**Background**

A toy brand that sells online needs a remote-controlled humanoid toy robot for indoor play by children from five years. Buyers see it first in short films, where it strides, turns and makes faces. Returns come mostly from toys that topple, arrive broken or have limbs that go limp. The handset, which sends 38 kHz infrared, is a separate project.

**Goals**

- Stand 275 mm high and weigh no more than 500 g.
- Travel forwards, backwards and round corners on smooth, hard floors at 0.1 m/s or more, without falling when it starts or stops.
- Also walk visibly: the feet part by at least 20 mm, and the body stays upright.
- Obey the handset, and a hand held before its chest. Play speech and tunes.
- Show changing facial expressions, readable from 40° above.
- Let a child pose the head and arms. Arms lift sideways by 50°, elbows bend by 80°, and poses hold.
- Give an hour of mixed play per charge, driving half of the time.

**Constraints**

- 100,000 a year, as a middle-priced toy.
- Withstand the abuse tests of ASTM F963: a 67 N pull on head and limbs, and a 0.45 N m twist. Withstand a child's 20 N push on a foot or a raised fist, and drops in play and in the parcel.
- Charge from a 5 V, 500 mA USB port through the brand's Micro-B lead, whose plug body measures up to 10.6 x 8.5 mm.
- No screw heads visible from the front, and no way to the battery without a tool.
- The maker moulds plastic toys and assembles them by hand. Moulds with side slides are dear, so few pieces may need them. Parts should stay where they are laid while a shell is closed.

The designer's answer:

**What the floor and the child ask**

I allow 450 g, or 4.4 N. Moving that across a hard floor takes little force; the child sets the strength. A 20 N sideways push near the sole acts 132 mm below a hip at 142 mm, which makes 2.6 N m. The same push on a raised fist, 94 mm from the shoulder's spread pivot, makes 1.9 N m. Pulls of 67 N act on every limb.

**Walking without lifting a foot**

True walking means bringing the weight over one foot, 31 mm to the side, at every step. That needs powered hips and ankles, and a fall at each error. One motor with a crank could shuffle the legs, but couldn't steer. I put one motor in each boot and let both feet roll. Together they glide, opposed they turn, and pulsed in turn they push one boot ahead of the other.

The thighs hang freely from the hips and swing ±15°. With 51.5 mm from hip to knee, the feet part by 2 x 51.5 x sin 15° = 26.7 mm. A boot fixed to its thigh would tilt too, and over the 44 mm between wheels and toe roller one end would lift by 11 mm. So a link runs inside each thigh, parallel to the line of its pivots and 12 mm behind it, and keeps the boot upright.

Two free thighs could also swing the same way, and the body would lurch 13 mm. A rocker under the hips joins them, so that one goes back as far as the other goes ahead.

The body's weight spreads the feet: about 2.45 N x 51.5 mm x sin 1° = 2.2 N mm a degree. A torsion spring at each knee gives 2.2 N mm a degree, 4.4 together, and brings the feet back side by side. Each is wound 22° when the leg is straight, so it never goes slack and keeps the pivots on one side of their play.

**A hip that survives a kick**

One 6 mm steel shaft runs through both legs and is pressed into an acetal block in the pelvis. The push of 2.6 N m bends it to 2,640 / 21.2 = 125 MPa. A 4 mm shaft would see 420 MPa and could stay bent. Each thigh has two bearings on the shaft, over 16 mm, and an E-clip holds it on. A 4 mm pin through the same block carries both links and ends the swing in a slot of each thigh. A 20 N push fore and aft on a foot turns the thigh with 20 x 51.5 = 1,030 N mm, and puts 1,030 / 12 = 86 N on it. Near the sole the push also tilts the boot about the knee, 80.5 mm higher, so the link adds 20 x 80.5 / 12 = 134 N, which makes 220 N in all. Most of the bending comes from the link, 6 mm outside the block: 134 x 6 / 6.3 = 128 MPa, much as in the shaft.

**The drive in the boot**

The 130-size motor gives 1 mN m at 4,500 rpm. Three stages, 8:28, 9:32 and 10:32, make 39.8:1. At 65% efficiency the axle gets 26 mN m at 113 rpm: 2 N at the 25 mm wheels and 0.15 m/s.

The motor stands upright. This costs a crown wheel, but the gear case stays 18.2 mm wide and fits between the wheel hubs, 18.4 mm apart.

With the weight over the knees, the wheels carry 26.3 / 44.3 of it, or 1.3 N a boot. At a friction of 0.8 they slip at about 1 N, before the motor stalls. Full stride needs about 33 N mm / 100 mm = 0.3 N, so there is grip to spare. If a wheel jams, the controller stops a motor that takes over 0.5 A for half a second.

The sole is 2.3 mm above the floor, but the heel drops to about 1 mm and catches a backward tilt after some 3°.

**Arms that slip before they break**

Ratchets would hold a pose but click past it and wear. I use rubber rings of 1.5 mm cord in 1.1 mm gaps at neck, shoulder, upper arm, elbow and wrist. An arm of about 25 g needs some 12 mN m to hold it out; I expect roughly 100 mN m of friction, still to be measured.

The shoulder turns on an axis that rises 20° outward, and the arm spreads from 1 to 58° on a cross bar. At 58° two solid lugs land on a ledge. The 1.9 N m on a lever of about 7.6 mm makes 250 N, or some 17 MPa on the lugs. The journal's hollow neck, 9 mm wide with a 5.3 mm bore, takes more: about 20 x 104 / 63 = 33 MPa, before any notch is counted. Elbows bend from -6 to 93°, and the head turns 31° each way.

**Face, senses and power**

A printed face can't change. Twenty-six LEDs behind a smoked polycarbonate visor can: ten for each eye, six for the mouth. A black mask, 1.3 mm thick, keeps the dots apart. Its holes flare to 3 mm, so the middle of a dot is seen up to atan(1.5 / 1.3) = 49° off its axis.

Two infrared emitters and a receiver look out of the chest, for hand and handset. Black sleeves reach down to the board and keep the emitters' light from the receiver.

A 600 mAh lithium polymer cell lies in a flat box of its own, so that in a drop no screw or pin reaches the pouch. It charges at 0.3 A. A recess round the socket, 11.2 x 9.1 mm, lets the plug go home.

Two leads run to each motor, close to the hip's axis and just in front of the knee pin, where they bend least. Five pass through the neck.

**Shells for 100,000 a year**

The shells are ABS, 2 mm thick on head, torso and legs and 1.6 mm on the arms. They are injection moulded as halves that leave the tool without slides. That asks for 1.2° of draft outside, 0.6° on bosses and 3.5° where the tool's halves shut on each other at notches. Slides remain where a piece can't do without, as in the hip block, the shoulder journal and the thigh panels. Gears, links, rocker and wheels are moulded in acetal, which runs on steel with little wear; the tyres are TPE, and so are the plugs over the arms' screws. Hip shaft and drive axles are cold headed, which is quicker than turning at this volume.

Motor, cell, speaker, switches, rings, plain pins, clips and screws are bought.

**Closing it by hand**

Gears, axle and motor are laid in one case half, and the lid goes on. Gearbox, roller and knee pins go into the boot's inner half, then thigh, spring, link and leads, and the outer halves close the leg. Legs, arms, head and cell box are laid in the chest, the leads are plugged in, and five screws from behind close the back. The leads to the back are long enough for it to be held 45 mm off, also for service. The black thigh panels prise off to bare the screws beneath.

**Check against the brief**

- Height: met, 275 mm.
- Mass: 450 g estimated against 500 g; to be weighed.
- Speed: met by the motor's rating, 0.15 m/s against 0.1.
- Backwards and round corners: each motor can reverse, but the toe rollers don't swivel and must slide sideways in a turn; to be tested.
- Stride: the stops allow 26.7 mm with the body upright; whether gear drag holds the standing boot well enough to reach it is to be tested.
- Starting and stopping without a fall: not shown. The weight, 18 mm ahead of the axles, resists a backward tilt with 4.4 x 18 = 79 N mm. The 2 N at which both boots slip overcomes that if the centre of mass lies over 40 mm up, as it surely does, and tips the toy onto its heels. So the controller must ramp the motors up and down; the ramp is to be worked out, then tested.
- Handset, hand control and sound: provided for; range and loudness to be tested.
- Face from 40° above: the angle is met, 49°, if the LEDs fill the 0.5 mm between board and mask. They aren't in the model yet, and must be chosen for that height: light from the board's own level would show only up to atan(1.5 / 1.8) = 39.8°. Brightness through the smoked visor is to be tested.
- Poses: angles met, 58° and 93°; holding to be tested.
- An hour of play: met by calculation. Half-time driving takes about 0.35 A, the rest 0.1 A, so 0.6 / 0.45 = 1.3 h. Driving without pause gives only about 45 minutes.
- Pushes on foot and fist: sized as above; to be tested, as are the pulls, twists and drops.
- Charging: met, 0.3 A, and the plug fits.
- Hidden screws: met. An arm twisted inside out, or spread and swung forward, turns the screws of its inner side to the front. So a soft plug, 5.3 mm wide and 2 mm thick, is pressed into each of the arms' eight screw wells, which are 5.1 mm wide there, just above the screw's head. The wells still show, but the screws don't. That is eight more pieces to fit, and to pick out for a repair.
- Closed battery: met, behind five screws.
- Slides: kept to few pieces.
- Parts that stay where they are laid: pins, motor and leads have seats or clips in the lower half; to be tested on the line.
- Cost: not costed, so a middle price stays open until moulds, bought parts and assembly time are added up, before release. The 43 screws are the price of shells that close without jigs and open for repair.

Weak spots I accept: the wheels have no encoders, so moves are timed and drift when tyres slip. Play of 0.1 mm in the hip bearings lets a leg lean about 0.4°, or 0.9 mm at the sole. The low heel will catch on rugs and door sills.

design.py (build123d, millimetres) builds the pieces and their assembly, and ends with product, the parts list, where each made piece names the folder of its shop programs. Its other words: bodies: what moves as one, the first standing still; joins: how the copies of a body hold; joints: a tree, each at 0 in the pose drawn; stops: copies that meet at the end of a range; loops: pins that close a linkage; couples: gears, screws, belts and cables; followers: pushed along until they touch; rolls: how it runs on the floor; springs: their two ends; cables: drawn only; order: each copy with the way it comes from, and how far; show: about six seconds of the product at work; along: threaded on before the wire is fixed; yearly: how many are made in a year; spec: the ratings, loads, sizes and flows of such a product; drives: what moves each axis; tools: tool points with their payload. Part 1 of 3:

FILE: design.py
"""Remote-controlled toy humanoid, 275 mm high: moulded shells, a geared motor in each boot, arms and head posed by hand."""

import math
from functools import cache

from build123d import *


# Shells and their screws
WALL = 2.0  # head, torso and legs
ARM_WALL = 1.6
DRAFT = 1.2  # degrees, on outside faces and windows
BOSS_DRAFT = 0.6  # degrees
SHUT_DRAFT = 3.5  # degrees, on the edges of notches in the shells, where the mould's halves shut on each other
ROOT_R = 0.6  # where thin walls meet
SEAM = 0.08  # each rim stops this short of the split, so that the bosses meet first
SCREW_D, SCREW_LONG, SCREW_SHORT, FLANGE_D = 2.3, 8, 6, 7  # thread-forming screws
PILOT_D, CLEAR_D, POST_D = 1.8, 2.6, 4.6
WELL_BORE, WELL_D, WELL_FLOOR, WELL_SOCKET = 5.0, 7.2, 1.4, 0.7
PEG_D, PEG_PLAY = 2.5, 0.06  # trim is pegged and solvent-bonded, so that a child can't pull it off
RING_CORD, RING_GAP = 1.5, 1.1  # with the end play taken up, friction rings are squeezed by about a fifth
PLAY = 0.3  # across a moulded bearing
PIN_PLAY, PIN_SEAT = 0.1, 0.02  # round a steel pin in a bearing, and in the seat that it is pushed into
LAP_H, LAP_PLAY = 1.2, 0.06  # the boots' rims lap by half a wall
SLOT_PLAY = 0.5  # of two close seats one is a slot, so much longer than wide
POST_PLAY, WIDE_POST_PLAY, WIDE_CLEAR_D = 0.15, 0.6, 2.8  # round a post in its well; wide, round post and screw, where other fits set the halves

# Head: side view (y, z, corner radius), plan (x, y, radius) and ear (radius, x, corner radius)
EAR_Z = 246
HEAD_SIDE = [(-23.5, 217.5, 5), (0, 217, 150), (23, 217.7, 10), (24.8, 244, 150), (23, 271.8, 18), (0, 275.4, 40), (-22.5, 270.8, 20), (-25, 242, 150)]
HEAD_PLAN = [(20.6, -40, 0), (23.6, 0, 150), (20.6, 40, 0)]
HEAD_EDGE = 4.2
JAW = [(14.5, 216.6, 0), (28, 222.2, 0), (28, 205, 0), (14.5, 205, 0)]  # cut from each side, clear of the collar
EAR = [(20.4, 0, 0), (19.8, 25, 2), (16.3, 29.4, 2.5), (12.3, 30.2, 0), (8.7, 31.1, 20), (0, 31.6, 0)]
VISOR_W, VISOR_Z, VISOR_R, VISOR_SINK = 33.4, 220.8, 6.5, 1.1
VISOR_BACK, VISOR_LAP = 3.4, 1  # its inner face under the helmet's skin, and its flanges
CHIN = [(3.6, 215.85, 0.5), (5, 219, 0.5)]
NECK_Z, NECK_D, NECK_BORE, NECK_FLANGE_D = 215.7, 12, 8.4, 16
NECK_TURN = 31
NECK_LUG, NECK_RIB_T = (3.5, 11), 2.3  # half width and reach of the turning stop, and its ribs
HEAD_SCREWS = [(23.5, -11, EAR_Z), (-23.5, -11, EAR_Z)]
BOARD_T = 1.2
FACE_BOARD = [(15, -19, 1), (15, -4, 1), (26.8, -4, 2), (26.8, 4, 2), (15, 4, 1), (15, 17, 1)]  # about the ears' axis
LED_PITCH, EYE_X, EYE_Z, MOUTH_Z = 3.6, 7.6, 2, -10
LED_HOLE_D, LED_MOUTH_D = 2.2, 3
LEDS = [(s * EYE_X + i * LED_PITCH, EYE_Z + k * LED_PITCH) for s in (-1, 1) for i in (-1, 0, 1) for k in range(4 - abs(i))]
LEDS += [(i * LED_PITCH, MOUTH_Z - k * LED_PITCH * 0.8) for k in range(3) for i in ((-1, 0, 1), (-0.5, 0.5), (0,))[k]]
MASK_PINS = [(11.5, -15), (-11.5, -15)]
MASK_T, MASK_FOOT, MASK_W, MASK_Z = 1.3, 0.5, 31, (-18, 16.5)

# Torso rows: z, half width, depth of the back, then the front's y in the middle, at its crease (x, y) and at the foot of its bevel (x, y)
CHEST_ROWS = [
    (155.5, 23.8, 16, -20, 10, -19, 19, -13),
    (163.5, 25.3, 17.5, -20.4, 10, -19.5, 19.7, -14),
    (170, 29.3, 20, -22, 11, -21.2, 22, -15.5),
    (177, 32.4, 22, -23.4, 13, -22.4, 21.5, -18.3),
    (181.5, 34, 23, -26.9, 15, -25.2, 23.8, -18),
    (189, 35.9, 24, -28, 24.6, -22, 30, -14.5),
    (195.5, 36.1, 24, -27.7, 27.7, -19.5, 32.2, -12),
    (205, 32.9, 23, -25.6, 25.2, -17.5, 29.5, -10.5),
    (212.5, 30.1, 20.5, -22.8, 23, -14.5, 27, -8.5),
    (216.5, 27.8, 16, -15.5, 21, -10.5, 24.8, -6.5),
    (219.2, 23.3, 9, -8, 17.5, -5.5, 21, -3.3),
]
PELVIS_ROWS = [
    (124, 8.8, 6, -5.6, 4.4, -5.3, 7.4, -3.8),
    (128, 11.6, 11, -10, 6, -9.5, 9.9, -7),
    (134, 17.4, 16.8, -15.6, 9, -14.8, 15, -11),
    (141, 17.7, 19, -19.2, 11, -18, 16, -13),
    (151, 17.7, 19, -21, 11.5, -19.5, 16.3, -14),
    (158, 17.5, 15, -18.2, 10, -17, 15, -13),
]
CROTCH_Z = 125.8
BELT_ROWS = [(152.8, 26.3, 18.6, -20.6, 11, -19.4, 21.7, -13), (159.8, 25.1, 17.8, -20.6, 11, -19.3, 20.8, -12.8)]
BELT_Z = (153.9, 158.9)
BUCKLE_ROWS = [(150, 24, 10, -21.4, 11, -20.3, 20, -14.5), (165, 24, 10, -21.4, 11, -20.4, 20, -15.5)]
SHIELD_ROWS = [(134, 17.4, 16.8, -17.4, 9, -16.6, 15, -11), (141, 17.7, 19, -21, 11, -19.8, 16, -13), (151, 17.7, 19, -22.7, 11.5, -21.3, 16.3, -14), (156, 17.7, 19, -22.5, 11, -21.2, 16, -14)]
ROUND_BACK = [(0.955, 0.36), (0.83, 0.68), (0.62, 0.89), (0.33, 0.975)]  # shares of half width and depth
SQUARE_BACK = [(0.985, 0.34), (0.94, 0.64), (0.76, 0.88), (0.4, 0.975)]
COLLAR = [(19, NECK_Z, 3), (26, 219, 0), (26, 230, 0)]
BUCKLE = [(17.2, 150.9, 0.3), (17.2, 152.8, 0), (14.8, 160.2, 0), (14.8, 164.6, 0)]
# Front view of the chest's and the pelvis' details, right of the middle: x, z, corner radius
CHANNEL = [(4.3, 176, 0), (4.8, 181.5, 0), (5.2, 184.8, 0), (7.6, 188, 0), (7.8, 195.6, 0), (6.6, 197.8, 0), (7.9, 205, 0), (9.2, 212.5, 0), (10, 217.5, 0)]
THROAT = [(3.8, 205.9, 0), (4.9, 212.5, 0), (5.7, 217.5, 0)]
BELLY = [(12.5, 164.4, 0), (15.8, 170, 0), (10.9, 177, 0), (8.3, 180.7, 0), (0, 180.7, 0)]
FLANK = [(13.4, 165.1, 0.4), (24.2, 163.7, 0), (34, 163.7, 0), (34, 177.9, 0), (15.9, 170, 0.4)]
WAIST = [(3.1, 156.2, 0.3), (5.9, 164.2, 0.3), (12.1, 163, 0.3), (14.9, 159.8, 0.3), (27, 158.6, 0), (27, 163.3, 0), (13.1, 165.4, 0.3), (15.6, 170, 0.3), (13.2, 172.3, 0.3), (8.4, 172.3, 0.3), (8.3, 169.9, 0.3), (5, 165.6, 0.3)]
WAIST_BLOCK = [(2.6, 156.8, 0.3), (3.8, 165, 0.3)]
PELVIS_PLATE = [(0, 135.8, 0), (7, 135.8, 0), (12.3, 140, 0), (12.4, 150.2, 0), (0, 150.2, 0)]
PELVIS_SHIELD = [(3.7, 136.9, 0), (6.9, 139.8, 0), (6.9, 146, 0), (8.7, 146.8, 0), (11, 150, 0), (8, 153.7, 0)]
LOZENGE = [(3.2, 152.3, 0.3), (4.4, 153.9, 0.3), (3.2, 155.3, 0.3)]
CROTCH_RIB = [(1.7, 123, 0), (5.8, 123, 0), (6.5, 137, 0), (1.9, 137, 0)]
BUTTON = [(3.3, 198.8, 0.5), (3.8, 204.5, 0.5)]
BUTTON_Z, BUTTON_FACE = 201.6, -26.9
SENSOR_Z, SENSOR_X, SENSOR_FACE, EMITTER_D, RECEIVER_D, SENSOR_BAR, SENSOR_BORE = 191.2, 10.5, -28.4, 7.2, 7.6, 1.6, 5.1
BEZEL_Y, BUTTON_FLANGE_Y = -23, -21.6  # the fronts of their flanges
BEZEL_T, SLEEVE_BORE, SLEEVE_WALL = 1.3, 6.1, 1.2  # black sleeves reach down to the board and keep the emitters' light from the receiver
RECEIVER, RECEIVER_LENS_R = (5, 6.95, 2.8), 2  # TSOP38238, lying on its back with its lens on the middle bore's axis
RECEIVER_PITCH, RECEIVER_PINS = 2.54, 6  # its leads are bent down to the board so far below that axis
RAYS, RAY_R, RAY_L = (-32, 0, 32), 5.5, 1.8
BADGE_Z, BADGE_R, BADGE_FACE, BADGE_T = 172.3, 4.6, -23.8, 2.6
TRIM_T = 1.3
BOX_SCREWS = [(27, -3.1, 184), (-27, -3.1, 184)]  # their posts also carry the ears of the cell's box
TORSO_SCREWS = [(14.5, -11, 208.6), (-14.5, -11, 208.6), *BOX_SCREWS]
PELVIS_SCREW, TAB_T = (0, -10.5, 149.5), 1.8
TRIM_PEGS = [(9.7, 166.8), (-9.7, 166.8)]
MAIN_BOARD_Y, MAIN_BOARD_Z = -13.5, 191  # its front face and its middle
MAIN_BOARD = [(22, -15.5, 2), (22, 12.5, 2), (9.5, 12.5, 1), (9.5, 15.5, 1)]
BOARD_SCREWS = [(18.7, MAIN_BOARD_Y, 192.5), (-18.7, MAIN_BOARD_Y, 192.5), (0, MAIN_BOARD_Y, 180)]
CELL, CELL_Z, CELL_LEADS_Z = (42, 7, 25), 180.5, 190  # lithium polymer cell 702540, at its longest over its protection board
CELL_ROOM, CELL_END_ROOM, FOAM_T, FOAM_W = 1.05, 0.2, 1.5, 36  # a foam strip takes up the room round the cell, squeezed by up to a third
BOX_WALL, BOX_EAR_T, BOX_EAR_X, SHELF_W = 1.5, 2, 30.8, 24  # the cell lies in a flat box, whose mouth a shelf of the back closes
BOX_EAR_H, BOX_STOP_X, BOX_STOP_T, BOX_STOP_H = 4.4, 25, 1, 3.5  # a stepped rib of the chest stands over each ear, and keeps the box down on its posts
SPEAKER_D, SPEAKER_RIM, SPEAKER_Y, SPEAKER_Z, GRILLE_D, GRILLE_PITCH = 27, 2, 16.5, 195.3, 1.6, 4
SPEAKER_SCREWS = [(s * 16, SPEAKER_Y - SPEAKER_RIM, SPEAKER_Z) for s in (1, -1)]
PORT_Y, PORT_Z, SWITCH_X, SOCKET_X, LAMP_Z = 14, 177, 6.5, -6.5, 171.5  # switch, charging socket and charge lamp stand on the port board
PORT_BOARD = [(16.8, -9, 2), (18.5, -3, 2), (18.5, 3.8, 1.5)]  # about the socket's height
PORT_SCREWS = [(15, PORT_Y, PORT_Z), (-15, PORT_Y, PORT_Z)]
PORT_PADS, PORT_PITCH, LAMP_D = (11, 169.7), 2.6, 3  # the port board's four leads are soldered into a row of holes
SWITCH, SWITCH_KNOB, SWITCH_TRAVEL = (8.6, 4.5, 4.2), 2, 2
SOCKET = (7.5, 6.6, 2.9)  # upright USB Micro-B receptacle
PLUG, PLUG_GAP = (10.6, 8.5), 1.3  # USB Micro-B plug: its largest overmould, and how far that stands off the socket when it is home
SPEAKER_TAGS = [(-10, 2), (-10, -2)]
# The headers on the main board: x, z and ways
HEADERS = {"cell": (15.5, 199, 3), "speaker": (-10, 200, 2), "port": (-17, 200, 4), "face": (0, 202.9, 5), "left motor": (11, 180, 2), "right motor": (-11, 180, 2)}
HEADER_PITCH, HEADER_H, FACE_HEADER_Z, WIRE_D = 1.25, 3.6, -8, 0.9
CELL_PITCH, CELL_HEADER_H, CELL_WIRE_D = 2.5, 7, 1.3
TACT, TACT_H, TACT_TRAVEL = (6, 3.5, 6), 5, 0.3
BUTTON_PLAY = 0.4  # between button and plunger, so that no tolerance holds the switch shut

# Legs: the seam plane leans out toward the sole
SEAM_X, SEAM_LEAN = 32.8, 0.06
HIP_Z, KNEE_Z, HIP_SWING = 142, 90.5, 15
LINK_Y, LINK_X, LINK_T, LINK_W = 12, 24, 3.6, 4.6
HIP_X, HIP_END_PLAY = 18.2, 0.1  # the thigh's inner face
HIP_SHAFT_D, HIP_SHAFT_L, HIP_SHAFT_END_D = 6, 74, 5  # one steel shaft runs through both halves of both thighs
HIP_BEARING_L, HIP_COLLAR_D, HIP_PRESS = 4.4, 9.6, 0.09
CLIP, CLIP_X, CLIP_GROOVE_W = (4, 9, 0.7), 35, 0.75  # E-clip DIN 6799 under each black panel: groove, outside, thickness
HIP_CHEEK = [(-4.8, 4.5, 0), (0, 4.8, 0), (LINK_Y - 3, 4.25, 0), (LINK_Y + 3.4, 2.9, 2.5)]  # y, half height: the hip block in the pelvis' window
HIP_GAP, HIP_WEB = 6, 1.2  # the block's sleeves are open so far each side of the middle; half its web's thickness
LINK_PIN_D, LINK_PIN_L = 4, 60  # one steel pin carries both links and ends the thighs' swing
HIP_RIB = [(8, 4, 0), (11, 7.6, 0), (15.4, 7.6, 0.5), (15.4, 4, 0)]  # its end stands against the pelvis' side
HIP_RELIEF = [(0, 126.6, 0), (11.4, 126.6, 0), (HIP_X, 132.3, 0), (HIP_X, 170, 0), (0, 170, 0)]  # the thigh's room for the pelvis
HIP_RELIEF_LEAN = 4
ROCKER_DROP, ROCKER_REACH, ROCKER_BALL_D, ROCKER_T, ROCKER_POST_D = 9, 19.2, 6, 3.9, 6
ROCKER_ARM = [(0, -7.4, 10), (16.4, -2.3, 0), (18, -2, 0), (18, 2, 0), (16.4, 2.3, 0), (0, 7.4, 10)]
TONGUE_W, TONGUE_R, KNEE_X = 19, 11.5, 27.5
TONGUE_LIP = [(-6.2, 84.7, 0), (-12, 80, 0)]  # y, z: the tongue's front wall ends along this line, clear of the motor's leads at full stride
KNEE_PIN_D, KNEE_PIN_L = 3, 28
# A torsion spring across each knee keeps every pivot of the leg on one side of its play, and the two together bring the feet back side by side.
SPRING_WIRE, SPRING_R, SPRING_PITCH, SPRING_TURNS, SPRING_PRELOAD = 1, 2.5, 1.1, 4, 22  # 2.2 N mm a degree
SPRING_X, SPRING_ROOM, SPRING_TIP = 25.5, 6.7, 2  # its middle, the room between the thigh's collars, and how far its legs pass their posts
LEAD_HOLE, LEAD_SLOT = (-7.8, 141), (6.2, 4.6)  # passes the motor's two-way plug
LEAD_CLIP = (23.5, -11, 117)  # a notched rib holds the leads while the thigh is closed
# Limb rows: z, inner and outer width from the seam, front and back y, inner and outer width of the front face, depth of the front and the back bevel
THIGH_ROWS = [
    (89, 16.4, 17, -23.3, 17.5, 12, 10.5, 6, 6),
    (97, 16.2, 17.1, -23.2, 17.5, 12, 10.4, 6, 6),
    (105, 15.8, 16.7, -22.4, 18, 11.8, 10.2, 6, 6),
    (112.5, 15.3, 15.6, -21, 18, 11.3, 9.7, 6, 5.5),
    (117, 13.5, 15, -20, 18, 10.3, 9.1, 6, 5.5),
    (133, 12.5, 12.8, -16, 18.5, 9, 7, 5.5, 5),
    (143, 12, 11.4, -12.7, 18.5, 8.5, 5.8, 5, 4.5),
    (149, 11.6, 10.3, -9.8, 17.9, 8, 5, 4.5, 4.5),
    (153.5, 11.3, 6.5, -6, 16, 7.5, 3.5, 3.5, 3.5),
]
THIGH_SIDE = [(-30, 92.7, 0), (-9.6, 95, 1), (-6.5, 100, 5), (6, 100, 4), (9, 99.8, 2), (25, 103.5, 0), (25, 147.2, 0), (10.5, 151.3, 12), (0, 152.5, 20), (-12, 151, 0), (-30, 140, 0)]
THIGH_SCREWS = [(28, -4, 124.9), (29.5, -3.5, 109.4)]  # under the black panel
PANEL = [(10.5, 104.3, 3), (10.5, 135, 12), (6.4, 149.2, 3)]  # y, z, corner radius
PANEL_X, PANEL_LEAN, PANEL_PROUD = 64.2, 0.2, 3.8  # the thigh's outer face lies at PANEL_X - PANEL_LEAN * z
HOOKS_Z = (117.1, 132.7)  # a pair of snap hooks at each; the panel prises off to bare the screws
HOOK_Y, HOOK_T, HOOK_W, HOOK_L, HOOK_BARB, HOOK_RETURN = 3.1, 1, 3.6, 6.5, 0.6, 60  # the return ramps let go at about 30 N each
SHIN_ROWS = [
    (22, 20, 19, -13, 30.6, 15, 14.5, 7, 8),
    (34, 21.3, 20.4, -13.2, 30.6, 15.4, 14.9, 7, 8),
    (43, 21.5, 20.4, -13.6, 30, 15.2, 14.6, 7, 8),
    (51, 21.2, 19.5, -15, 29, 14.2, 13.5, 8, 8),
    (63, 19.6, 17.8, -18.2, 27.3, 12.9, 12.2, 8, 8),
    (72, 18, 17.1, -21.2, 25.5, 13, 12.2, 7, 7.5),
    (80, 17, 16.8, -23, 23.6, 13.3, 12.4, 6, 7),
    (96, 16.4, 17.4, -23, 20.6, 13, 12.4, 6, 5),
]
FOOT_ROWS = [
    (0, 22.6, 20.6, -45, 36.6, 13.8, 12.8, 11, 7),
    (7, 25.3, 23.3, -46.9, 39.5, 15, 14.3, 11, 7),
    (10, 25.2, 23.4, -46.8, 39.5, 15, 14.5, 11, 7),
    (25.3, 23.2, 20.9, -41.3, 37.5, 14.2, 13.6, 13, 7),
    (30.3, 21, 19, -35.5, 34.5, 12.5, 12, 12, 7),
    (37.5, 17, 15, -14, 28, 11, 10.5, 7, 6),
]
INSTEP_ROWS = [(29, 11.5, 11.5, -28.5, -4, 8.3, 8.3, 5, 3), (40.3, 9.6, 9.6, -22.3, -4, 7, 7, 4, 3), (43.6, 9.2, 9.2, -12.5, -2, 7.5, 7.5, 2.5, 2.5)]
SOLE_Z = 2.3
HEEL = [(20, SOLE_Z, 0), (45, 0.45, 0)]  # the sole drops behind the wheels, so that the heel catches a backward tilt
BOOT_SIDE = [(-60, SOLE_Z, 0), *HEEL, (45, 72.6, 0), (21, 85, 3), (18.2, 94.3, 1.5), (0, 94.3, 0), (-7, 87.5, 0), (-16.5, 87.5, 1.5), (-25, 80.8, 0), (-60, 80, 0)]
ANKLE_Y, ANKLE_Z, ANKLE_R, ANKLE_X, ANKLE_W = 5.5, 35.5, 12, 29.7, 48
KNEE_R, KNEE_W = 8.8, 37
FOOT_PAD, FOOT_PAD_H = [(-25, 13, 2), (25, 13, 2), (25, 21.5, 1.5), (-21, 21.5, 1.5)], 0.7  # a raised strip along each side, under the ankle
BOOT_SCREWS = [(39, -34.8, 12.2), (38, -8.4, 50), (34.5, 13, 79), (38, 29.7, 25.7)]
ROLLER_D, ROLLER_W, ROLLER_X, ROLLER_Y = 12, 12, 32.4, -26.3
ROLLER_PIN_D, ROLLER_PIN_L = 2, 20

# Foot drive, about the middle of its axle
DRIVE_X, AXLE_Y, WHEEL_D, WHEEL_W, WHEEL_X, RIM_D = 31, 18, 25, 6, 12.8, 20
TYRE_STRETCH = 0.025
MODULE, BACKLASH, PINION_SHIFT = 0.5, 0.1, 0.3
MOTOR_TEETH, CROWN_TEETH, CROWN_PINION_TEETH, MIDDLE_TEETH, MIDDLE_PINION_TEETH, AXLE_TEETH = 8, 28, 9, 32, 10, 32
AXLE_END_D, AXLE_D, AXLE_SEAT_D, AXLE_COLLAR_D = 2, 2.5, 3, 3.8  # the wheels' knurls pass through the bearings and the gear without touching them
AXLE_L, AXLE_JOURNAL_X, AXLE_STEP, AXLE_PRESS = 29.6, 8.9, 0.4, 0.06
GEAR_PIN_D, GEAR_PIN_L, GEAR_ROOM, MIDDLE_HUB_X = 1.5, 16, 6.3, -2
GEAR_BORE, HUB_D, AXLE_CHAMFER = GEAR_PIN_D + 0.12, 3.4, 0.3
GATE_D, GATE_POCKET_D, GATE_POCKET, THRUST_D = 2.8, 3.8, 0.8, 5  # a gear's gate runs free in a pocket of its bearing's boss; the hub bears on the ring round it
CASE_WALL, CASE_ROOM, CASE_EDGE = 1.4, 7.7, 1.2
MIDDLE_ANGLE, CROWN_ANGLE, MOTOR_RISE = 35, 25, 13.3
MOTOR_D, MOTOR_FLATS, MOTOR_L, MOTOR_TAG_Y, MOTOR_EDGE = 20, 15, 25, 7.6, 0.8  # 130-size can, with a drawn front edge
BULKHEAD_T, MOTOR_END_PLAY = 1.25, 0.15
GEAR_BAY = [(-22.2, 26, 1), (-25, 12, 4), (-25, 3, 4), (-10, -10.2, 10), (10.4, -10.2, 10), (10.4, 5, 9), (5.2, 12.5, 4), (7.5, 19, 4), (7.5, 26, 4)]  # the case's outline: y, z, corner radius
MOTOR_BAY = [(1.4, 30, 1), (1.4, 57.8, 1.5), (-22.2, 57.8, 1.5), (-28.4, 55, 3), (-28.4, 47, 3), (-22.2, 43, 1)]
CASE = [*GEAR_BAY, *MOTOR_BAY]
CASE_SOCKET, CASE_SOCKET_PLAY = 2, 0.1  # the case's posts enter the lid and set it, before the gears' pins reach their holes
CASE_SCREWS = [(CASE_SOCKET + 0.2, y, z) for y, z in ((3, 21), (-20.7, 7.5), (-24.5, 51))]
CASE_PEGS, CASE_PEG_D = [(-10.4, 47), (-17.3, 26)], 3.4
LEAD_GRIP, LEAD_BEND = (-24, 60.4), 4  # a slot between the halves holds the leads still before the motor's tags; they enter it in a loop of this radius

# Arms: the shoulder's axis rises outward; the other sizes run from the spread pivot down the arm
SHOULDER_X, SHOULDER_Z, SHOULDER_TILT = 33, 205, 20
CAP = [(15.3, 0.6, 0), (14.8, 9, 20), (12.4, 17.6, 20), (7.8, 24.3, 12), (2.5, 27.2, 6), (0, 27.3, 0)]  # radius, along the axis, corner radius
CAP_SCOOP = [(1.5, -18, 0), (5, -13, 8), (11.5, -9.2, 25), (22, -5.6, 20), (32, -4.2, 0), (32, -18, 0)]
JOURNAL_D, JOURNAL_FLANGE_D, JOURNAL_SEAT, CAP_SCREW_T = 9, 14, 3.5, 9.6
STEM_ROOT, STEM_END = (-3, 6.5), (-2.8, 3.6)  # below and above the spread pivot
ARM_FLAT, LUG_Z, LEDGE_X, LEDGE_W = 5.3, 8.6, 4.3, 13  # two solid lugs on the ball's flat land on a ledge of the journal, which spares the cap
PIVOT_S, PIVOT_T, BAR_D, BALL_R, ARM_NECK_R = 12.6, -3, 5, 9.6, 6.9
BAR_HUB_D, BAR_HUB_W = 8, 3.6  # a friction ring lies on each side of this hub
SPIGOT_D, SPIGOT_FLANGE_D, TWIST_FLANGE_T = 7, 11, 1.5
BICEPS_TOP, ELBOW, FOREARM = 17, 34, 36
BICEPS = [(10.8, -26.3, 1.5), (11, -20, 4), (8.5, -BICEPS_TOP, 2)]
BICEPS_W, ELBOW_W, ELBOW_R = 21, 18, 9.2
BAND_W, BAND_H = 6.5, 0.45  # a raised band runs down the seam of biceps and elbow
FOREARM_ROWS = [
    (-38, 8, 8, -9.3, 9.3, 5.3, 5.3, 3, 3),
    (-29, 9, 9.6, -10.3, 10.6, 6, 6.3, 3.2, 3.2),
    (-20, 11.2, 11.6, -12, 12.6, 7.8, 8, 3.5, 3.8),
    (-10, 12.2, 12.2, -12.8, 13.6, 8.8, 8.8, 3.5, 3.8),
    (0, 12.2, 12.2, -12.8, 14, 9, 9, 3.5, 3.8),
    (9, 12, 12, -12.8, 14, 9, 9, 3.5, 3.8),
]
FOREARM_SIDE = [(-20, -FOREARM, 0), (20, -FOREARM, 0), (20, 3.5, 0), (7, 7.2, 3), (-7.2, 7.2, 7), (-7.2, -11.4, 0.8), (-20, -12.2, 0)]
FOREARM_SCREW, ELBOW_SCREW = (1, 0, -22), (2.5, 0, 0)
UPPER_ARM_SCREW, BICEPS_SCREW, CAP_SCREW = (-0.8, 0, -11.8), (1, 0, -26.3), (4.3, 0, CAP_SCREW_T)
SCREW_PLUG_D, SCREW_PLUG_T, SCREW_PLUG_LIFT = 5.3, 2, WELL_FLOOR + 2  # soft plugs, pressed into the arms' wells just above the screws' heads
PALM = [(0, -0.9, 0), (8, -1.3, 3), (11.6, -7.5, 4), (12, -21, 1), (5.5, -20, 0), (-1, -15, 4), (-8.3, -11, 3), (-8, -1.3, 3)]  # x, z, corner radius
FINGER = [(12, -19.4, 0), (12.4, -23, 3), (10.6, -29.3, 2.5), (1, -33.3, 3), (-7.6, -32.8, 1.7), (-7.8, -29, 1.7), (0.5, -28.5, 1), (7, -25.8, 1), (7.9, -19.3, 0)]
FINGER_W, PALM_W, KNUCKLE_Z, FIST_BOW = 6.6, 24.6, -19.3, 0.14
KNUCKLES, KNUCKLES_W = [(8.8, -19.7, 0.6), (13.6, -19.8, 0.8), (13.7, -23.2, 1), (11.2, -24.6, 1), (8.8, -24.4, 1.5)], 29  # the ridge across the fingers' roots
FINGER_JOINTS, JOINT_DEPTH = [(7, -30.8), (2.8, -32.5)], 0.6  # x, z of the creases across the fingers
PALM_POCKET = [(20, -2.8, 0), (-6, -3.3, 1), (-6.2, -9.6, 1), (0, -13.2, 2), (6.8, -17.6, 1), (20, -17.9, 0)]
THUMB = [(7.5, 6.2, -18.8, -5), (-8.5, 5.9, -18.5, -7.5), (-8.9, 5.5, -18.3, -8.2), (-13, 5.4, -18.2, -11.4), (-13.4, 5, -18, -12), (-17, 4.8, -17.8, -12.8), (-17.8, 3.4, -17, -13.6)]  # x, width, bottom, top
GUARD = [(-3.5, -1.2, 0), (10, -1.5, 2), (13.5, -7, 4), (13.7, -19.1, 0), (6.5, -19.2, 2), (-3.5, -11, 0)]
GUARD_ROOM = [(-10, 3, 0), (5.4, 3, 0), (11.8, -7.3, 4), (12.6, -30, 0), (-10, -30, 0)]
GUARD_W = 27.6
GUARD_PEGS = [(10, 5.8, -9), (10, -5.8, -9)]

FITTING_SPREAD = 24  # the upper arm goes onto its bar at this angle
ARM_RANGES = dict(spread=(1, 58), elbow=(-6, 93))  # shoulder, upper arm and wrist turn all round
POSE = {"left": dict(swing=0, spread=15, twist=0, elbow=80, wrist=22), "right": dict(swing=0, spread=23, twist=0, elbow=87, wrist=21)}

X, Y, Z = Vector(1, 0, 0), Vector(0, 1, 0), Vector(0, 0, 1)


def tan(degrees):
    return math.tan(math.radians(degrees))


def seam_x(z):
    return SEAM_X - SEAM_LEAN * z


# Sketch planes: each takes a sketch's two coordinates and a station along its normal.
def front(x, z, y):
    return Vector(x, y, z)


def side(y, z, x):
    return Vector(x, y, z)


def plan(x, y, z):
    return Vector(x, y, z)


def leg_side(y, z, x):
    return Vector(x + seam_x(z), y, z)


def leg_plan(x, y, z):
    return Vector(x + seam_x(z), y, z)


def both(half):
    """A symmetric outline from its right half."""
    return [*half, *((-u, v, r) for u, v, r in reversed(half) if u)]


def oblong(u0, u1, v0, v1, r=0):
    return [(u0, v0, r), (u1, v0, r), (u1, v1, r), (u0, v1, r)]


def mitres(points):
    """For each corner: the step that moves both its sides inward by 1, and whether it is convex."""
    flat = [Vector(u, v) for u, v, _ in points]
    hand = math.copysign(1, sum(a.cross(b).Z for a, b in zip(flat, flat[1:] + flat[:1])))
    found = []
    for before, here, after in zip(flat[-1:] + flat[:-1], flat, flat[1:] + flat[:1]):
        a, b = (Z.cross(run.normalized()) * hand for run in (here - before, after - here))
        found.append(((a + b) / max(1 + a.dot(b), 0.3), a.cross(b).Z * hand > 0))
    return found


def shrunk(points, inset):
    """The outline moved inward; inset is one size, or one for each corner."""
    insets = inset if isinstance(inset, list) else [inset] * len(points)
    return [(u + step.X * d, v + step.Y * d, r and max(r - d if convex else r + d, 0.4)) for (u, v, r), (step, convex), d in zip(points, mitres(points), insets)]


def outline(points, view, station=0):
    """A closed sketch of lines with rounded corners; a curve runs through points whose radius is None."""
    spots = [view(u, v, station) for u, v, _ in points]
    corners = []
    for k, (here, (_, _, r)) in enumerate(zip(spots, points)):
        a, b = spots[k - 1] - here, spots[(k + 1) % len(spots)] - here
        if r:
            half = math.radians(a.get_angle(b)) / 2
            cut = min(r / math.tan(half), 0.46 * a.length, 0.46 * b.length)
            a, b = a.normalized(), b.normalized()
            corners.append([here + a * cut, here + (a + b).normalized() * cut * (1 - math.sin(half)) / math.cos(half), here + b * cut])
        else:
            corners.append([here])
    edges, run = [], [corners[0][-1]]
    for corner, (_, _, r) in zip(corners[1:] + corners[:1], points[1:] + points[:1]):
        run.append(corner[0])
        if r is not None:
            edges.append(Edge.make_line(*run) if len(run) == 2 else Edge.make_spline(run, parameters=list(range(len(run)))))
            edges += [Edge.make_three_point_arc(*corner)] if r else []
            run = [corner[-1]]
    return Wire(edges)


def stack(points, view, levels):
    """A ruled loft of one outline through levels (station, inset)."""
    return Solid.make_loft([outline(shrunk(points, inset), view, station) for station, inset in levels], ruled=True)


def prism(points, view, start, end, inset=0, draft=0):
    """An extrusion that narrows from start to end by its draft."""
    if draft:
        return stack(points, view, [(start, inset), (end, inset + abs(end - start) * tan(draft))])
    return Solid.extrude(Face(outline(shrunk(points, inset), view, start)), view(0, 0, end) - view(0, 0, start))


def wedge(points, view, reach, inset=0, draft=DRAFT, middle=0):
    """An extrusion to both sides of a split, with draft both ways."""
    lean = inset + reach * tan(draft)
    return stack(points, view, [(middle - reach, lean), (middle, inset), (middle + reach, lean)])


def pillow(points, view, width, edge, inset=0, draft=2, middle=0):
    """A wedge of a given width whose two rims are rounded."""
    half, r = width / 2 - inset, max(edge - inset, 0.5)
    lean = inset + (half - r) * tan(draft)
    levels = [(half - r, lean), (half - 0.3 * r, lean + 0.3 * r), (half, lean + r)]
    return stack(points, view, [*((middle - s, d) for s, d in reversed(levels)), *([(middle, inset)] if draft else []), *((middle + s, d) for s, d in levels)])


def eased(rows, step):
    """Rows at even steps, on curves that pass through the given ones and never overshoot them."""
    rates = [[(v - u) / (b[0] - a[0]) for u, v in zip(a, b)] for a, b in zip(rows, rows[1:])]
    slopes = [rates[0], *([2 * p * q / (p + q) if p * q > 0 else 0 for p, q in zip(a, b)] for a, b in zip(rates, rates[1:])), rates[-1]]
    count, found = round((rows[-1][0] - rows[0][0]) / step), []
    for i in range(count + 1):
        at = rows[0][0] + (rows[-1][0] - rows[0][0]) * i / count
        k = min(sum(row[0] <= at for row in rows) - 1, len(rows) - 2)
        h = rows[k + 1][0] - rows[k][0]
        t = (at - rows[k][0]) / h
        found.append([(1 + 2 * t) * (1 - t) ** 2 * a + t * (1 - t) ** 2 * h * p + t * t * (3 - 2 * t) * b + t * t * (t - 1) * h * q for a, b, p, q in zip(rows[k], rows[k + 1], slopes[k], slopes[k + 1])])
    return found


def body(rows, section, view, inset=0, step=0):
    """A loft along z through rows: smooth, with a section at each step, or else faceted. With inset, the room inside a wall."""
    rows = eased(rows, step) if step else rows
    shapes, wires = [section(*row[1:]) for row in rows], []
    for k, (row, points) in enumerate(zip(rows, shapes)):
        low, high = max(k - 1, 0), min(k + 1, len(rows) - 1)
        leans = [Vector(b[0] - a[0], b[1] - a[1]).dot(way.normalized()) / (rows[high][0] - rows[low][0]) for a, b, (way, _) in zip(shapes[low], shapes[high], mitres(points))]
        wires.append(outline(shrunk(points, [inset * min(math.hypot(1, lean), 3) for lean in leans]), view, row[0]))
    return Solid.make_loft(wires, ruled=not step)


def limb(crown, edge):
    """The section of a limb: crowned front and back, flat sides, four bevels."""

    def section(inner, outer, fore, aft, face_in, face_out, bevel, back_bevel):
        def half(way, width, face):
            return [(way * face, fore + crown * face, edge), (way * width, fore + crown * face + bevel, edge), (way * width, aft - crown * face - back_bevel, edge), (way * face, aft - crown * face, edge)]

        return [*half(1, outer, face_out), (0, aft, None), *reversed(half(-1, inner, face_in)), (0, fore, None)]

    return section


def trunk(back):
    """The section of the torso: a bowed front between two creases, and a round back."""

    def section(width, aft, fore, crease_x, crease_y, bevel_x, bevel_y):
        breast = [(crease_x / 2, fore + (crease_y - fore) / 4, None), (crease_x, crease_y, 0), (bevel_x, bevel_y, 0), (bevel_x + 0.72 * (width - bevel_x), bevel_y * 0.52, None)]
        points = both([(0, fore, None), *breast, (width, 0, 0), *((width * u, aft * v, None) for u, v in back), (0, aft, None)])
        return points[5:] + points[:5]

    return section


def turned(profile, at, way, inset=0):
    """A revolve of (radius, station, corner radius) about the axis from at along way."""
    plane = Plane(origin=at, z_dir=way)
    if inset:
        profile = shrunk(both(profile), inset)[: len(profile)]
    points = [(max(r, 0), h, corner) for r, h, corner in profile]
    points += [(0, points[k][1], 0) for k in (-1, 0) if points[k][0] > 1e-6]
    across = (plane.x_dir + plane.y_dir * 0.6).normalized()
    return Solid.revolve(Face(outline(points, lambda r, h, _: plane.origin + across * r + plane.z_dir * h)), 360, Axis(at, way))


def rod(at, way, *steps):
    """A round solid through steps (station, diameter)."""
    return turned([(d / 2, h, 0) for h, d in steps], at, way)


def boss(at, way, d, length=45):
    """A boss from its free end toward the wall that carries it."""
    return rod(at, way, (0, d), (length, d + 2 * length * tan(BOSS_DRAFT)))


def pilot(at, way, depth):
    return rod(at, way, (-0.5, SCREW_D + 0.7), (0.4, PILOT_D + 0.08), (depth, PILOT_D + 0.08 - 2 * depth * tan(BOSS_DRAFT)))


def well(at, way, socket=WELL_SOCKET):
    """The sleeve for a screw's head; its end takes the post of the other shell."""
    return boss(Vector(at) - way * socket, way, WELL_D)


def screw_hole(at, way, *socket, clear_d=CLEAR_D):
    return rod(at, way, *(socket or [(-0.1, clear_d)]), (WELL_FLOOR, clear_d), (WELL_FLOOR, WELL_BORE), (50, WELL_BORE + 100 * tan(BOSS_DRAFT)))


def well_hole(at, way, play=POST_PLAY, clear_d=CLEAR_D):
    return screw_hole(at, way, (-2, POST_D + play + 0.1), (0, POST_D + play), (0, clear_d), clear_d=clear_d)


def rib(points, view, tip, way, length=45):
    """A rib from its free end toward the wall that carries it."""
    return stack(points, view, [(tip, 0), (tip + way * length, -length * tan(BOSS_DRAFT))])


def web(at, toward, half, view, way, short=2 * SEAM):
    """Ties a boss that lies along x to the wall before or behind it; it stops short of the split."""
    return rib(oblong(at[1], at[1] + toward * 7, at[2] - half, at[2] + half), view, way * short, way)


def spigot(at, way, d, flange_d, seat, flange_t=1.4):
    """A neck that runs in a wall as thick as seat, and a flange that squeezes a friction ring behind that wall."""
    top = seat + RING_GAP
    return rod(at, way, (-1, d), (top, d), (top + 0.08, flange_d), (top + flange_t, flange_d), (top + flange_t + 0.3, 0))


def slot(at, way, along, *steps):
    """A rod that is drawn out by SLOT_PLAY along one line."""
    plane, shift, wires = Plane(origin=at, x_dir=along, z_dir=way), SLOT_PLAY / 2, []
    for h, d in steps:
        a, b = (Edge.make_three_point_arc((s * shift, -s * d / 2, h), (s * (shift + d / 2), 0, h), (s * shift, s * d / 2, h)) for s in (1, -1))
        wires.append(Wire([a, Edge.make_line(a @ 1, b @ 0), b, Edge.make_line(b @ 1, a @ 0)]))
    return plane * Solid.make_loft(wires, ruled=True)


def socket_hole(at, way, d, depth, seat=5.5, along=None):
    """A blind hole with a lead-in: straight as deep as its seat, and drafted from there on. With along it is a slot, which holds only across that line."""
    seat = min(depth, seat)
    steps = [(-0.3, d + 1.2), (0.3, d), *[(seat, d)] * (seat > 0.3), *[(depth, d - 2 * (depth - seat) * tan(BOSS_DRAFT + 0.1))] * (depth > seat)]
    return rod(at, way, *steps) if along is None else slot(at, way, along, *steps)


def round_end(solid, way, r):
    """The solid with the rim of its last face along way rounded."""
    return solid.fillet(r, solid.faces().sort_by(Axis((0, 0, 0), way))[-1].edges())


def peg(at, way, d, length, root=0.5):
    return rod(at, way, (-root, d), (length - 0.4, d), (length, d - 0.6))


def beyond(view, station, way):
    """All that lies on one side of a split."""
    return prism(oblong(-90, 90, -90, 320), view, station, station + way * 90)


def fused(first, *others):
    return first.fuse(*others) if others else first


def hollow(room, view, keep, inserts=(), gap=SEAM):
    """What a half shell loses: the other half, and its room less the bosses and ribs that stand in it."""
    lost = room.fuse(beyond(view, keep * gap, -keep))
    return lost.cut(*inserts) if inserts else lost


def cut_away(*tools):
    for tool in tools:
        add(tool, mode=Mode.SUBTRACT, clean=False)


def join(*features):
    for feature in features:
        add(feature, clean=False)


def mirrored(piece, plane):
    with BuildPart() as part:
        add(piece, clean=False)
        mirror(about=plane, mode=Mode.REPLACE)
    return part.part


# ---- Outer forms; with an inset they are the rooms inside their walls


@cache
def helmet(inset=0):
    block = prism(HEAD_SIDE, side, -30, 30, inset) & prism(both(HEAD_PLAN), plan, 200, 290, inset)
    rims = [edge for edge in block.edges() if abs((edge @ 0).X) > 10 and (edge @ 0).X * (edge @ 1).X > 0 and abs(edge.tangent_at(0.5).dot((edge @ 0.5 - Vector(0, 0, EAR_Z)).normalized())) < 0.9 and not (edge.geom_type == GeomType.LINE and abs((edge % 0).Z) > 0.9999)]
    return block.solid().fillet(HEAD_EDGE - inset, rims)


@cache
def head_form(inset=0):
    ears = [(r, -h, corner) for r, h, corner in reversed(EAR[1:])] + EAR
    jaws = [wedge([(way * x, z, r) for x, z, r in JAW], front, 35, -inset, -DRAFT) for way in (1, -1)]
    return helmet(inset).cut(*jaws).fuse(turned(ears, (0, 0, EAR_Z), X, inset))


@cache
def barrel(inset=0):
    return body(CHEST_ROWS, trunk(ROUND_BACK), plan, inset, 2.2)


@cache
def pelvis(inset=0):
    return body(PELVIS_ROWS, trunk(SQUARE_BACK), plan, inset, 2.7)


def collar_dish(inset=0):
    return wedge(both(COLLAR), front, 35, -inset, -DRAFT)


def layer(z0, z1):
    return wedge(oblong(-45, 45, z0, z1), front, 32)


def shoulder_seat(way):
    """Where a shoulder's axis leaves the torso; its x points out along that axis."""
    return Rot(0, 0, 90 - 90 * way) * Pos(SHOULDER_X, 0, SHOULDER_Z) * Rot(0, -SHOULDER_TILT, 0)


@cache
def torso_form():
    belt = body(BELT_ROWS, trunk(ROUND_BACK), plan) & layer(*BELT_Z)
    flanks = [barrel(-0.55) & wedge([(way * x, z, r) for x, z, r in FLANK], front, 30, draft=0.7) for way in (1, -1)]
    pads = [shoulder_seat(way) * rod((0, 0, 0), -X, (0, 0), (0, JOURNAL_D - 1), (0.15, JOURNAL_FLANGE_D), (3.4, JOURNAL_FLANGE_D + 2)) for way in (1, -1)]
    crotch = [pelvis(-0.7) & wedge([(way * x, z, r) for x, z, r in CROTCH_RIB], front, 25) & layer(CROTCH_Z - 0.25, 180) for way in (1, -1)]
    hips = (pelvis() & layer(CROTCH_Z, 180)).fuse(*crotch)
    return barrel().cut(collar_dish()).fuse(*flanks, *pads).fuse(belt).fuse(hips)


@cache
def torso_room(inset=WALL):
    """The front wall is thicker by the depth of the channel, and at the waist by that of the trim."""
    rows = []
    for z, width, aft, fore, crease_x, crease_y, bevel_x, bevel_y in CHEST_ROWS[:-1]:
        more = TRIM_T * (z < BELLY[-1][1])
        rows.append((z, width - 0.8 * more * (z < BADGE_Z), aft, fore + max(more, 0.6 + (z > BUTTON_Z + 5)), crease_x, crease_y + more, bevel_x - 0.6 * more, bevel_y + 0.8 * more))
    chest = body(rows, trunk(ROUND_BACK), plan, inset, 3.4) & layer(BELT_Z[0] + inset + 0.2, CHEST_ROWS[-2][0] - 0.3)
    return chest.cut(collar_dish(inset)).fuse(pelvis(inset) & layer(CROTCH_Z + inset, 180))


def hip_relief(inset=0):
    return Solid.make_loft([outline(shrunk([(x, z - abs(y) * tan(HIP_RELIEF_LEAN), r) for x, z, r in HIP_RELIEF], -inset), front, y) for y in (-30, 0, 30)], ruled=True)


@cache
def thigh_form(inset=0):
    tongue = [(-TONGUE_R, KNEE_Z - TONGUE_R, TONGUE_R), (5.5, KNEE_Z - TONGUE_R, 3), (5.5, 108, 0), (-TONGUE_R, 108, 0)]
    main = body(THIGH_ROWS, limb(0.07, 1.6), leg_plan, inset, 3.2) & wedge(THIGH_SIDE, leg_side, 25, inset)
    return main.cut(hip_relief(inset)).fuse(pillow(tongue, side, TONGUE_W, 1, inset, middle=KNEE_X))


def round_boss(at, r, width, inset=0):
    """A round boss on both sides of a limb, with a dished face."""
    half = [(r, 0, 0), (r - 0.7, width / 2, 1.2), (r - 2.8, width / 2, 0), (r - 3.6, width / 2 - 0.7, 0), (0, width / 2 - 0.7, 0)]
    if inset:
        half = [(r - inset, 0, 0), (r - 0.7 - inset, width / 2 - 0.4 - inset, 0)]
    return turned([(a, -h, corner) for a, h, corner in reversed(half[1:])] + half, at, X)


@cache
def boot_form(inset=0):
    shin = body(SHIN_ROWS, limb(0.07, 1.8), leg_plan, inset, 4.6)
    foot = body(FOOT_ROWS, limb(0.22, 6), leg_plan, inset)
    if not inset:
        foot = foot.fuse(body(FOOT_ROWS, limb(0.22, 6), leg_plan, -FOOT_PAD_H) & wedge(FOOT_PAD, leg_side, 30))
    instep = body(INSTEP_ROWS, limb(0.05, 1.2), leg_plan, inset)
    boot = shin.fuse(foot).fuse(instep) & wedge(BOOT_SIDE, leg_side, 35, inset)
    return boot.fuse(round_boss((ANKLE_X, ANKLE_Y, ANKLE_Z), ANKLE_R, ANKLE_W, inset)).fuse(round_boss((KNEE_X, 0, KNEE_Z), KNEE_R, KNEE_W, inset))


def cap_dome(inset=0):
    return turned([(CAP[0][0], CAP[0][1] - 3 * inset, 0), *CAP[1:]], (0, 0, 0), X, inset)


def cap_scoop():
    return prism(CAP_SCOOP, front, -20, 20)


@cache
def upper_arm_form(inset=0):
    flat = prism(oblong(-20, 20, -6.5, 15), side, -12, inset - ARM_FLAT)
    ball = Solid.make_sphere(BALL_R - inset, Plane(origin=(0, 0, 0), x_dir=(0, 0, -1), z_dir=Y)).cut(flat)
    return ball.fuse(turned([(ARM_NECK_R + 0.5, 1, 0), (ARM_NECK_R, BICEPS_TOP - 0.13, 0.8), (0, BICEPS_TOP, 0)], (0, 0, 0), -Z, inset))


@cache
def biceps_form(inset=0):
    def block(sunk, widths, edges):
        r = ELBOW_R - sunk
        elbow = [(u, v, r * (v < -ELBOW)) for u, v, _ in oblong(-r, r, -ELBOW - r, -21)]
        upper = both([(y - sunk, z + 0.1 * sunk * (z < -BICEPS_TOP), corner) for y, z, corner in BICEPS])
        return [pillow(points, side, width, edge, inset) for points, width, edge in zip((upper, elbow), widths, edges)]

    flanks = fused(*block(BAND_H, (BICEPS_W, ELBOW_W), (2.6, 1.2)))
    return flanks if inset else flanks.fuse(fused(*block(0, (BAND_W, BAND_W - 0.2), (0.5, 0.5))))


@cache
def forearm_form(inset=0):
    return body(FOREARM_ROWS, limb(0.07, 1.8), plan, inset, 4) & wedge(FOREARM_SIDE, side, 16, inset)


# ---- Head


def neck_bore():
    return rod((0, 0, NECK_Z), Z, (-8, NECK_BORE), (5, NECK_BORE))


def visor_window(inset=0):
    return prism(oblong(-VISOR_W / 2, VISOR_W / 2, VISOR_Z, 300, VISOR_R), front, 1, -32, inset, BOSS_DRAFT)


def head_wells():
    return [Vector(at) + Y * BOARD_T for at in HEAD_SCREWS]


def neck():
    pad = rod((0, 0, NECK_Z + 0.05), Z, (0, NECK_D), (0.15, NECK_FLANGE_D + 2), (2.6, NECK_FLANGE_D + 2))
    return pad.fuse(spigot((0, 0, NECK_Z), -Z, NECK_D, NECK_FLANGE_D, WALL))

@cache
def make_head_front():
    lug_z, (half, reach) = NECK_Z - WALL - RING_GAP, NECK_LUG
    lug = [(-3, 7.3), (5 - reach, half + 5 * tan(NECK_TURN)), (-reach, half)]
    with BuildPart() as part:
        join(head_form(), neck())
        join(prism(both(CHIN), front, -7.5, HEAD_SIDE[0][0] + 0.9, draft=DRAFT))
        join(Solid.make_loft([outline(oblong(-x, x, lug_z - 1.41 - y * tan(BOSS_DRAFT), lug_z - 0.09 + y * tan(BOSS_DRAFT)), front, y) for y, x in lug], ruled=True))  # turning stop
        cut_away(hollow(head_form(WALL), front, -1, [boss(at, -Y, POST_D) for at in HEAD_SCREWS]))
        cut_away(visor_window(), neck_bore(), [pilot(at, -Y, 6.3) for at in HEAD_SCREWS])
    return part.part


@cache
def make_head_back():
    with BuildPart() as part:
        join(head_form(), neck())
        cut_away(hollow(head_form(WALL), front, 1, [well(at, Y, 0) for at in head_wells()]))
        cut_away(neck_bore(), [well_hole(at, Y) for at in head_wells()])
    return part.part


def visor_skin(inset):
    return prism(HEAD_SIDE, side, -25, 25, inset)


def visor_foot(inset=0):
    return prism(oblong(HEAD_SIDE[0][0] + 3.2, 5, 210, 226), side, -25, 25, inset)


@cache
def make_visor():
    with BuildPart() as part:
        join(visor_skin(VISOR_SINK) & visor_window(0.15))
        join(visor_skin(WALL + 0.05) & visor_window(-VISOR_LAP))
        cut_away(visor_skin(VISOR_BACK), beyond(front, -SEAM, 1), visor_foot())
    return part.part


def mask_origin():
    return Pos(0, HEAD_SCREWS[0][1], EAR_Z)


def mask_pocket(inset=0, depth=MASK_FOOT):
    (bottom, top), half = MASK_Z, MASK_W / 2 - 1.7
    return prism(both([(2 * LED_PITCH, bottom + 1.1, 1), (2 * LED_PITCH, bottom + 5, 1), (half, bottom + 5, 1), (half, top - 1.3, 1)]), front, 1, -depth, inset, DRAFT)


@cache
def make_led_mask():
    """Keeps the dots apart; its two cheeks press the visor into its window."""
    half, face = MASK_W / 2, -MASK_FOOT - MASK_T
    inside_visor = mask_origin().inverse() * visor_skin(VISOR_BACK + 0.05)
    with BuildPart() as part:
        join(prism(oblong(-half, half, *MASK_Z, 1), front, 0, -16, draft=BOSS_DRAFT) & inside_visor)
        cut_away(stack(oblong(1.5 - half, half - 1.5, -30, 30), front, [(face, 0), (-20, -0.25)]))
        cut_away(mask_pocket())
        with Locations(Plane.XZ.offset(MASK_FOOT)):
            with Locations(*LEDS):
                Cone(LED_HOLE_D / 2, LED_MOUTH_D / 2, MASK_T, align=(Align.CENTER, Align.CENTER, Align.MIN), mode=Mode.SUBTRACT)
        join([peg((x, 0, z), Y, 1.9, BOARD_T + 0.8) for x, z in MASK_PINS])
    return part.part


def face_board_holes():
    return [(x, 0, CLEAR_D) for x, _, _ in HEAD_SCREWS] + [(x, z, 2.1) for x, z in MASK_PINS]


def main_board_holes():
    return [(x, z - MAIN_BOARD_Z, CLEAR_D) for x, _, z in BOARD_SCREWS]


def port_board_holes():
    return [(x, z - PORT_Z, CLEAR_D) for x, _, z in PORT_SCREWS]


def bare_board(half, holes):
    with BuildPart() as part:
        with BuildSketch():
            add(Face(outline(both(half), plan)))
            for x, y, d in holes:
                with Locations((x, y)):
                    Circle(d / 2, mode=Mode.SUBTRACT)
        extrude(amount=BOARD_T)
    return part.part


def make_face_board():
    return bare_board(FACE_BOARD, face_board_holes())


def make_main_board():
    return bare_board(MAIN_BOARD, main_board_holes())


def make_port_board():
    return bare_board(PORT_BOARD, port_board_holes())


# ---- Torso and pelvis


def skin_y(rows, x, z):
    """How far forward the front of the torso lies."""
    low, high = next((pair for pair in zip(rows, rows[1:]) if pair[1][0] >= z), rows[-2:])
    fore, crease_x, crease_y, bevel_x, bevel_y = (a + (b - a) * (z - low[0]) / (high[0] - low[0]) for a, b in zip(low[3:], high[3:]))
    past = abs(x) - crease_x
    return fore + (crease_y - fore) * (x / crease_x) ** 2 if past < 0 else crease_y + (bevel_y - crease_y) * past / (bevel_x - crease_x)


def bevelled(half, rows, under, over):
    """An outline drawn through the front of the torso, with a bevel between two levels (height over the skin, inset)."""
    points, lean = both(half), math.copysign(0.25, over[1] - under[1])
    on_skin = lambda x, z, height: Vector(x, skin_y(rows, x, z) - height, z)
    levels = [(front, -7, under[1] - lean), (on_skin, *under), (on_skin, *over), (front, -33, over[1] + lean)]
    return Solid.make_loft([outline(shrunk(points, inset), view, station) for view, station, inset in levels], ruled=True)


def sunk(half, depth, top=0):
    return bevelled(half, CHEST_ROWS, (-depth - 0.5, depth - top + 0.5), (0.7 - top, -0.7)).cut(barrel(depth))


def waist_prism(inset=0):
    return prism(both(WAIST), front, -30, 1, inset - 0.1, BOSS_DRAFT)


def sensor_window(inset, y0, y1):
    rings = [rod((x, y0, SENSOR_Z), -Y, (0, d - 2 * inset), (y0 - y1, d - 2 * inset - 0.14)) for x, d in ((0, RECEIVER_D), (SENSOR_X, EMITTER_D), (-SENSOR_X, EMITTER_D))]
    return fused(prism(oblong(-SENSOR_X, SENSOR_X, SENSOR_Z - SENSOR_BAR / 2, SENSOR_Z + SENSOR_BAR / 2), front, y0, y1 + 0.5, inset, BOSS_DRAFT), *rings)


def hexagon(r, z=0):
    return [(r * math.cos(k * math.pi / 3), z + r * math.sin(k * math.pi / 3), 0.3) for k in range(6)]


def torso_notches():
    """The halves of the neck's and the shoulders' bearings, and the windows for the hip block, the rocker and the leads."""
    upper = [(y + 0.1 * (y > LINK_Y), HIP_Z + z + 0.1, r) for y, z, r in HIP_CHEEK[1:]]
    fore, floor, half = LEAD_HOLE[0] - 2.6, HIP_Z - ROCKER_DROP - ROCKER_T / 2 - 0.75, ROCKER_ARM[-1][1] - 1.1
    top, bottom = HIP_Z + HIP_CHEEK[0][1], HIP_Z - HIP_CHEEK[0][1]
    rise, lean = half * tan(SHUT_DRAFT), (-fore - half) * tan(SHUT_DRAFT)
    rocker = [(half, bottom, 0), (half, floor + rise, 1), (0, floor, 0), (-half, floor + rise, 1), (-half, bottom, 0)]
    window = [(fore, top - lean, 1), *upper, *((y, 2 * HIP_Z - z, r) for y, z, r in upper[:0:-1]), *rocker, (fore, bottom + lean, 1)]
    hips = [prism(window, side, way * 10.5, way * 19) for way in (1, -1)]
    shoulders = [shoulder_seat(way) * rod((0, 0, 0), -X, (-1, JOURNAL_D + PLAY), (JOURNAL_SEAT + 1, JOURNAL_D + PLAY)) for way in (1, -1)]
    return [rod((0, 0, NECK_Z), -Z, (-1, NECK_D + PLAY), (WALL + 1, NECK_D + PLAY)), *shoulders, *hips]


def shoulder_ribs(keep):
    """Flat seats for the friction rings. They are."""
    seat = oblong(-JOURNAL_SEAT, 3, -JOURNAL_FLANGE_D / 2, JOURNAL_FLANGE_D / 2)
    return [shoulder_seat(way) * rib(seat, front, way * keep * SEAM * 2, way * keep, 20) for way in (1, -1)]


def pelvis_well():
    return Vector(PELVIS_SCREW) + Y * TAB_T


def box_stop(x, y, z):
    """A rib on a post: its lower step lies in front of an ear of the cell's box, and its upper step over the ear's edge."""
    middle, half, edge = math.copysign(BOX_STOP_X, x), BOX_STOP_T / 2, z + BOX_EAR_H + PLAY
    levels = [(y - WELL_SOCKET - sunk, -sunk * tan(BOSS_DRAFT)) for sunk in (0, 45)]
    blade = stack(oblong(middle - half, middle + half, z, edge + BOX_STOP_H), front, levels)
    return blade.cut(prism(oblong(middle - 2, middle + 2, z - 2, edge), front, y - WELL_SOCKET - BOX_EAR_T, y, draft=-BOSS_DRAFT))


@cache
def make_chest():
    posts = [boss(at, -Y, POST_D) for at in (*TORSO_SCREWS, PELVIS_SCREW, *BOARD_SCREWS)]
    box_rests = [rib(oblong(x - 4, x + 4, z - 0.6, z + 0.6), front, y - WELL_SOCKET - BOX_EAR_T, -1) for x, y, z in BOX_SCREWS]
    box_stops = [box_stop(*at) for at in BOX_SCREWS]
    stop_x = Vector(NECK_LUG[0], -NECK_LUG[1]).rotate(Axis.Z, NECK_TURN).X + 0.05
    neck_stops = [rib(oblong(way * stop_x, way * (stop_x + NECK_RIB_T), NECK_Z - 4.9, NECK_Z), front, -3.5, -1) for way in (1, -1)]
    bezel_pads = [rib(oblong(x - 0.6, x + 0.6, z - 1, z + 1), front, BEZEL_Y, -1) for x in (-5.3, 5.3) for z in (SENSOR_Z - 4.2, SENSOR_Z + 4.2)]
    button_guide = rib(shrunk(both(BUTTON), -1.3), front, BUTTON_FLANGE_Y, -1)
    peg_bosses = [boss((x, -14.5, z), -Y, POST_D) for x, z in (*TRIM_PEGS, (0, BADGE_Z))]
    with BuildPart() as part:
        join(torso_form())
        join(body(BUCKLE_ROWS, trunk(ROUND_BACK), plan) & prism(both(BUCKLE), front, 1, -32, -0.2, DRAFT))
        join(pelvis(-0.95) & bevelled(PELVIS_PLATE, PELVIS_ROWS, (-0.4, -0.9), (1.4, 0.7)))
        join(body(SHIELD_ROWS, trunk(SQUARE_BACK), plan, 0, 3) & bevelled(PELVIS_SHIELD, SHIELD_ROWS, (-1.4, -0.8), (0.4, 0.7)))
        join(stack(both(LOZENGE), front, [(-20.5, -0.3), (-23, -0.3), (-23.5, 0.2)]))
        cut_away(sunk(CHANNEL, 0.7), sunk(THROAT, 1.25, 0.7), sunk(BELLY, 0.9))
        cut_away(waist_prism().cut(barrel(TRIM_T + 0.1)))
        join([Pos(0, 0, SENSOR_Z) * Rot(0, a, 0) * stack(oblong(-0.55, 0.55, RAY_R - RAY_L / 2, RAY_R + RAY_L / 2, 0.5), front, [(-25.6, -0.1), (-27.6, 0.1)]) for a in RAYS])
        join(stack(both([(2.5, 185.7, 0), (1.3, 186.9, 0.3)]), front, [(-25.8, -0.1), (-27.7, 0.1)]))
        cut_away(hollow(torso_room(), front, -1, [*posts, *box_rests, *box_stops, *neck_stops, *bezel_pads, button_guide, *peg_bosses, *shoulder_ribs(-1)]))
        cut_away(torso_notches(), sensor_window(-0.15, BEZEL_Y + 1, -30), prism(both(BUTTON), front, BEZEL_Y + 2, -30, -0.22, BOSS_DRAFT))
        cut_away(prism(hexagon(BADGE_R + 0.3, BADGE_Z), front, -25, BADGE_FACE + BADGE_T))
        cut_away([rod((x, -24, z), Y, (0, PEG_D), (10, PEG_D)) for x, z in (*TRIM_PEGS, (0, BADGE_Z))])
        cut_away([pilot(at, -Y, 7.3) for at in (*TORSO_SCREWS, PELVIS_SCREW)], [pilot(at, -Y, 7.3) for at in BOARD_SCREWS])
    return part.part


def centred(size, x, z, grow=0):
    return oblong(x - size[0] / 2 - grow, x + size[0] / 2 + grow, z - size[2] / 2 - grow, z + size[2] / 2 + grow)


def port_windows():
    knob = (SWITCH_KNOB + SWITCH_TRAVEL, 0, SWITCH_KNOB)
    slots = [prism(centred(size, x, PORT_Z, room), front, PORT_Y + 3, 25, draft=BOSS_DRAFT) for size, x, room in ((SOCKET, SOCKET_X, 0.3), (knob, SWITCH_X, 0.45))]
    return [*slots, rod((0, PORT_Y, LAMP_Z), Y, (2, LAMP_D + 0.4), (10, LAMP_D + 0.2))]
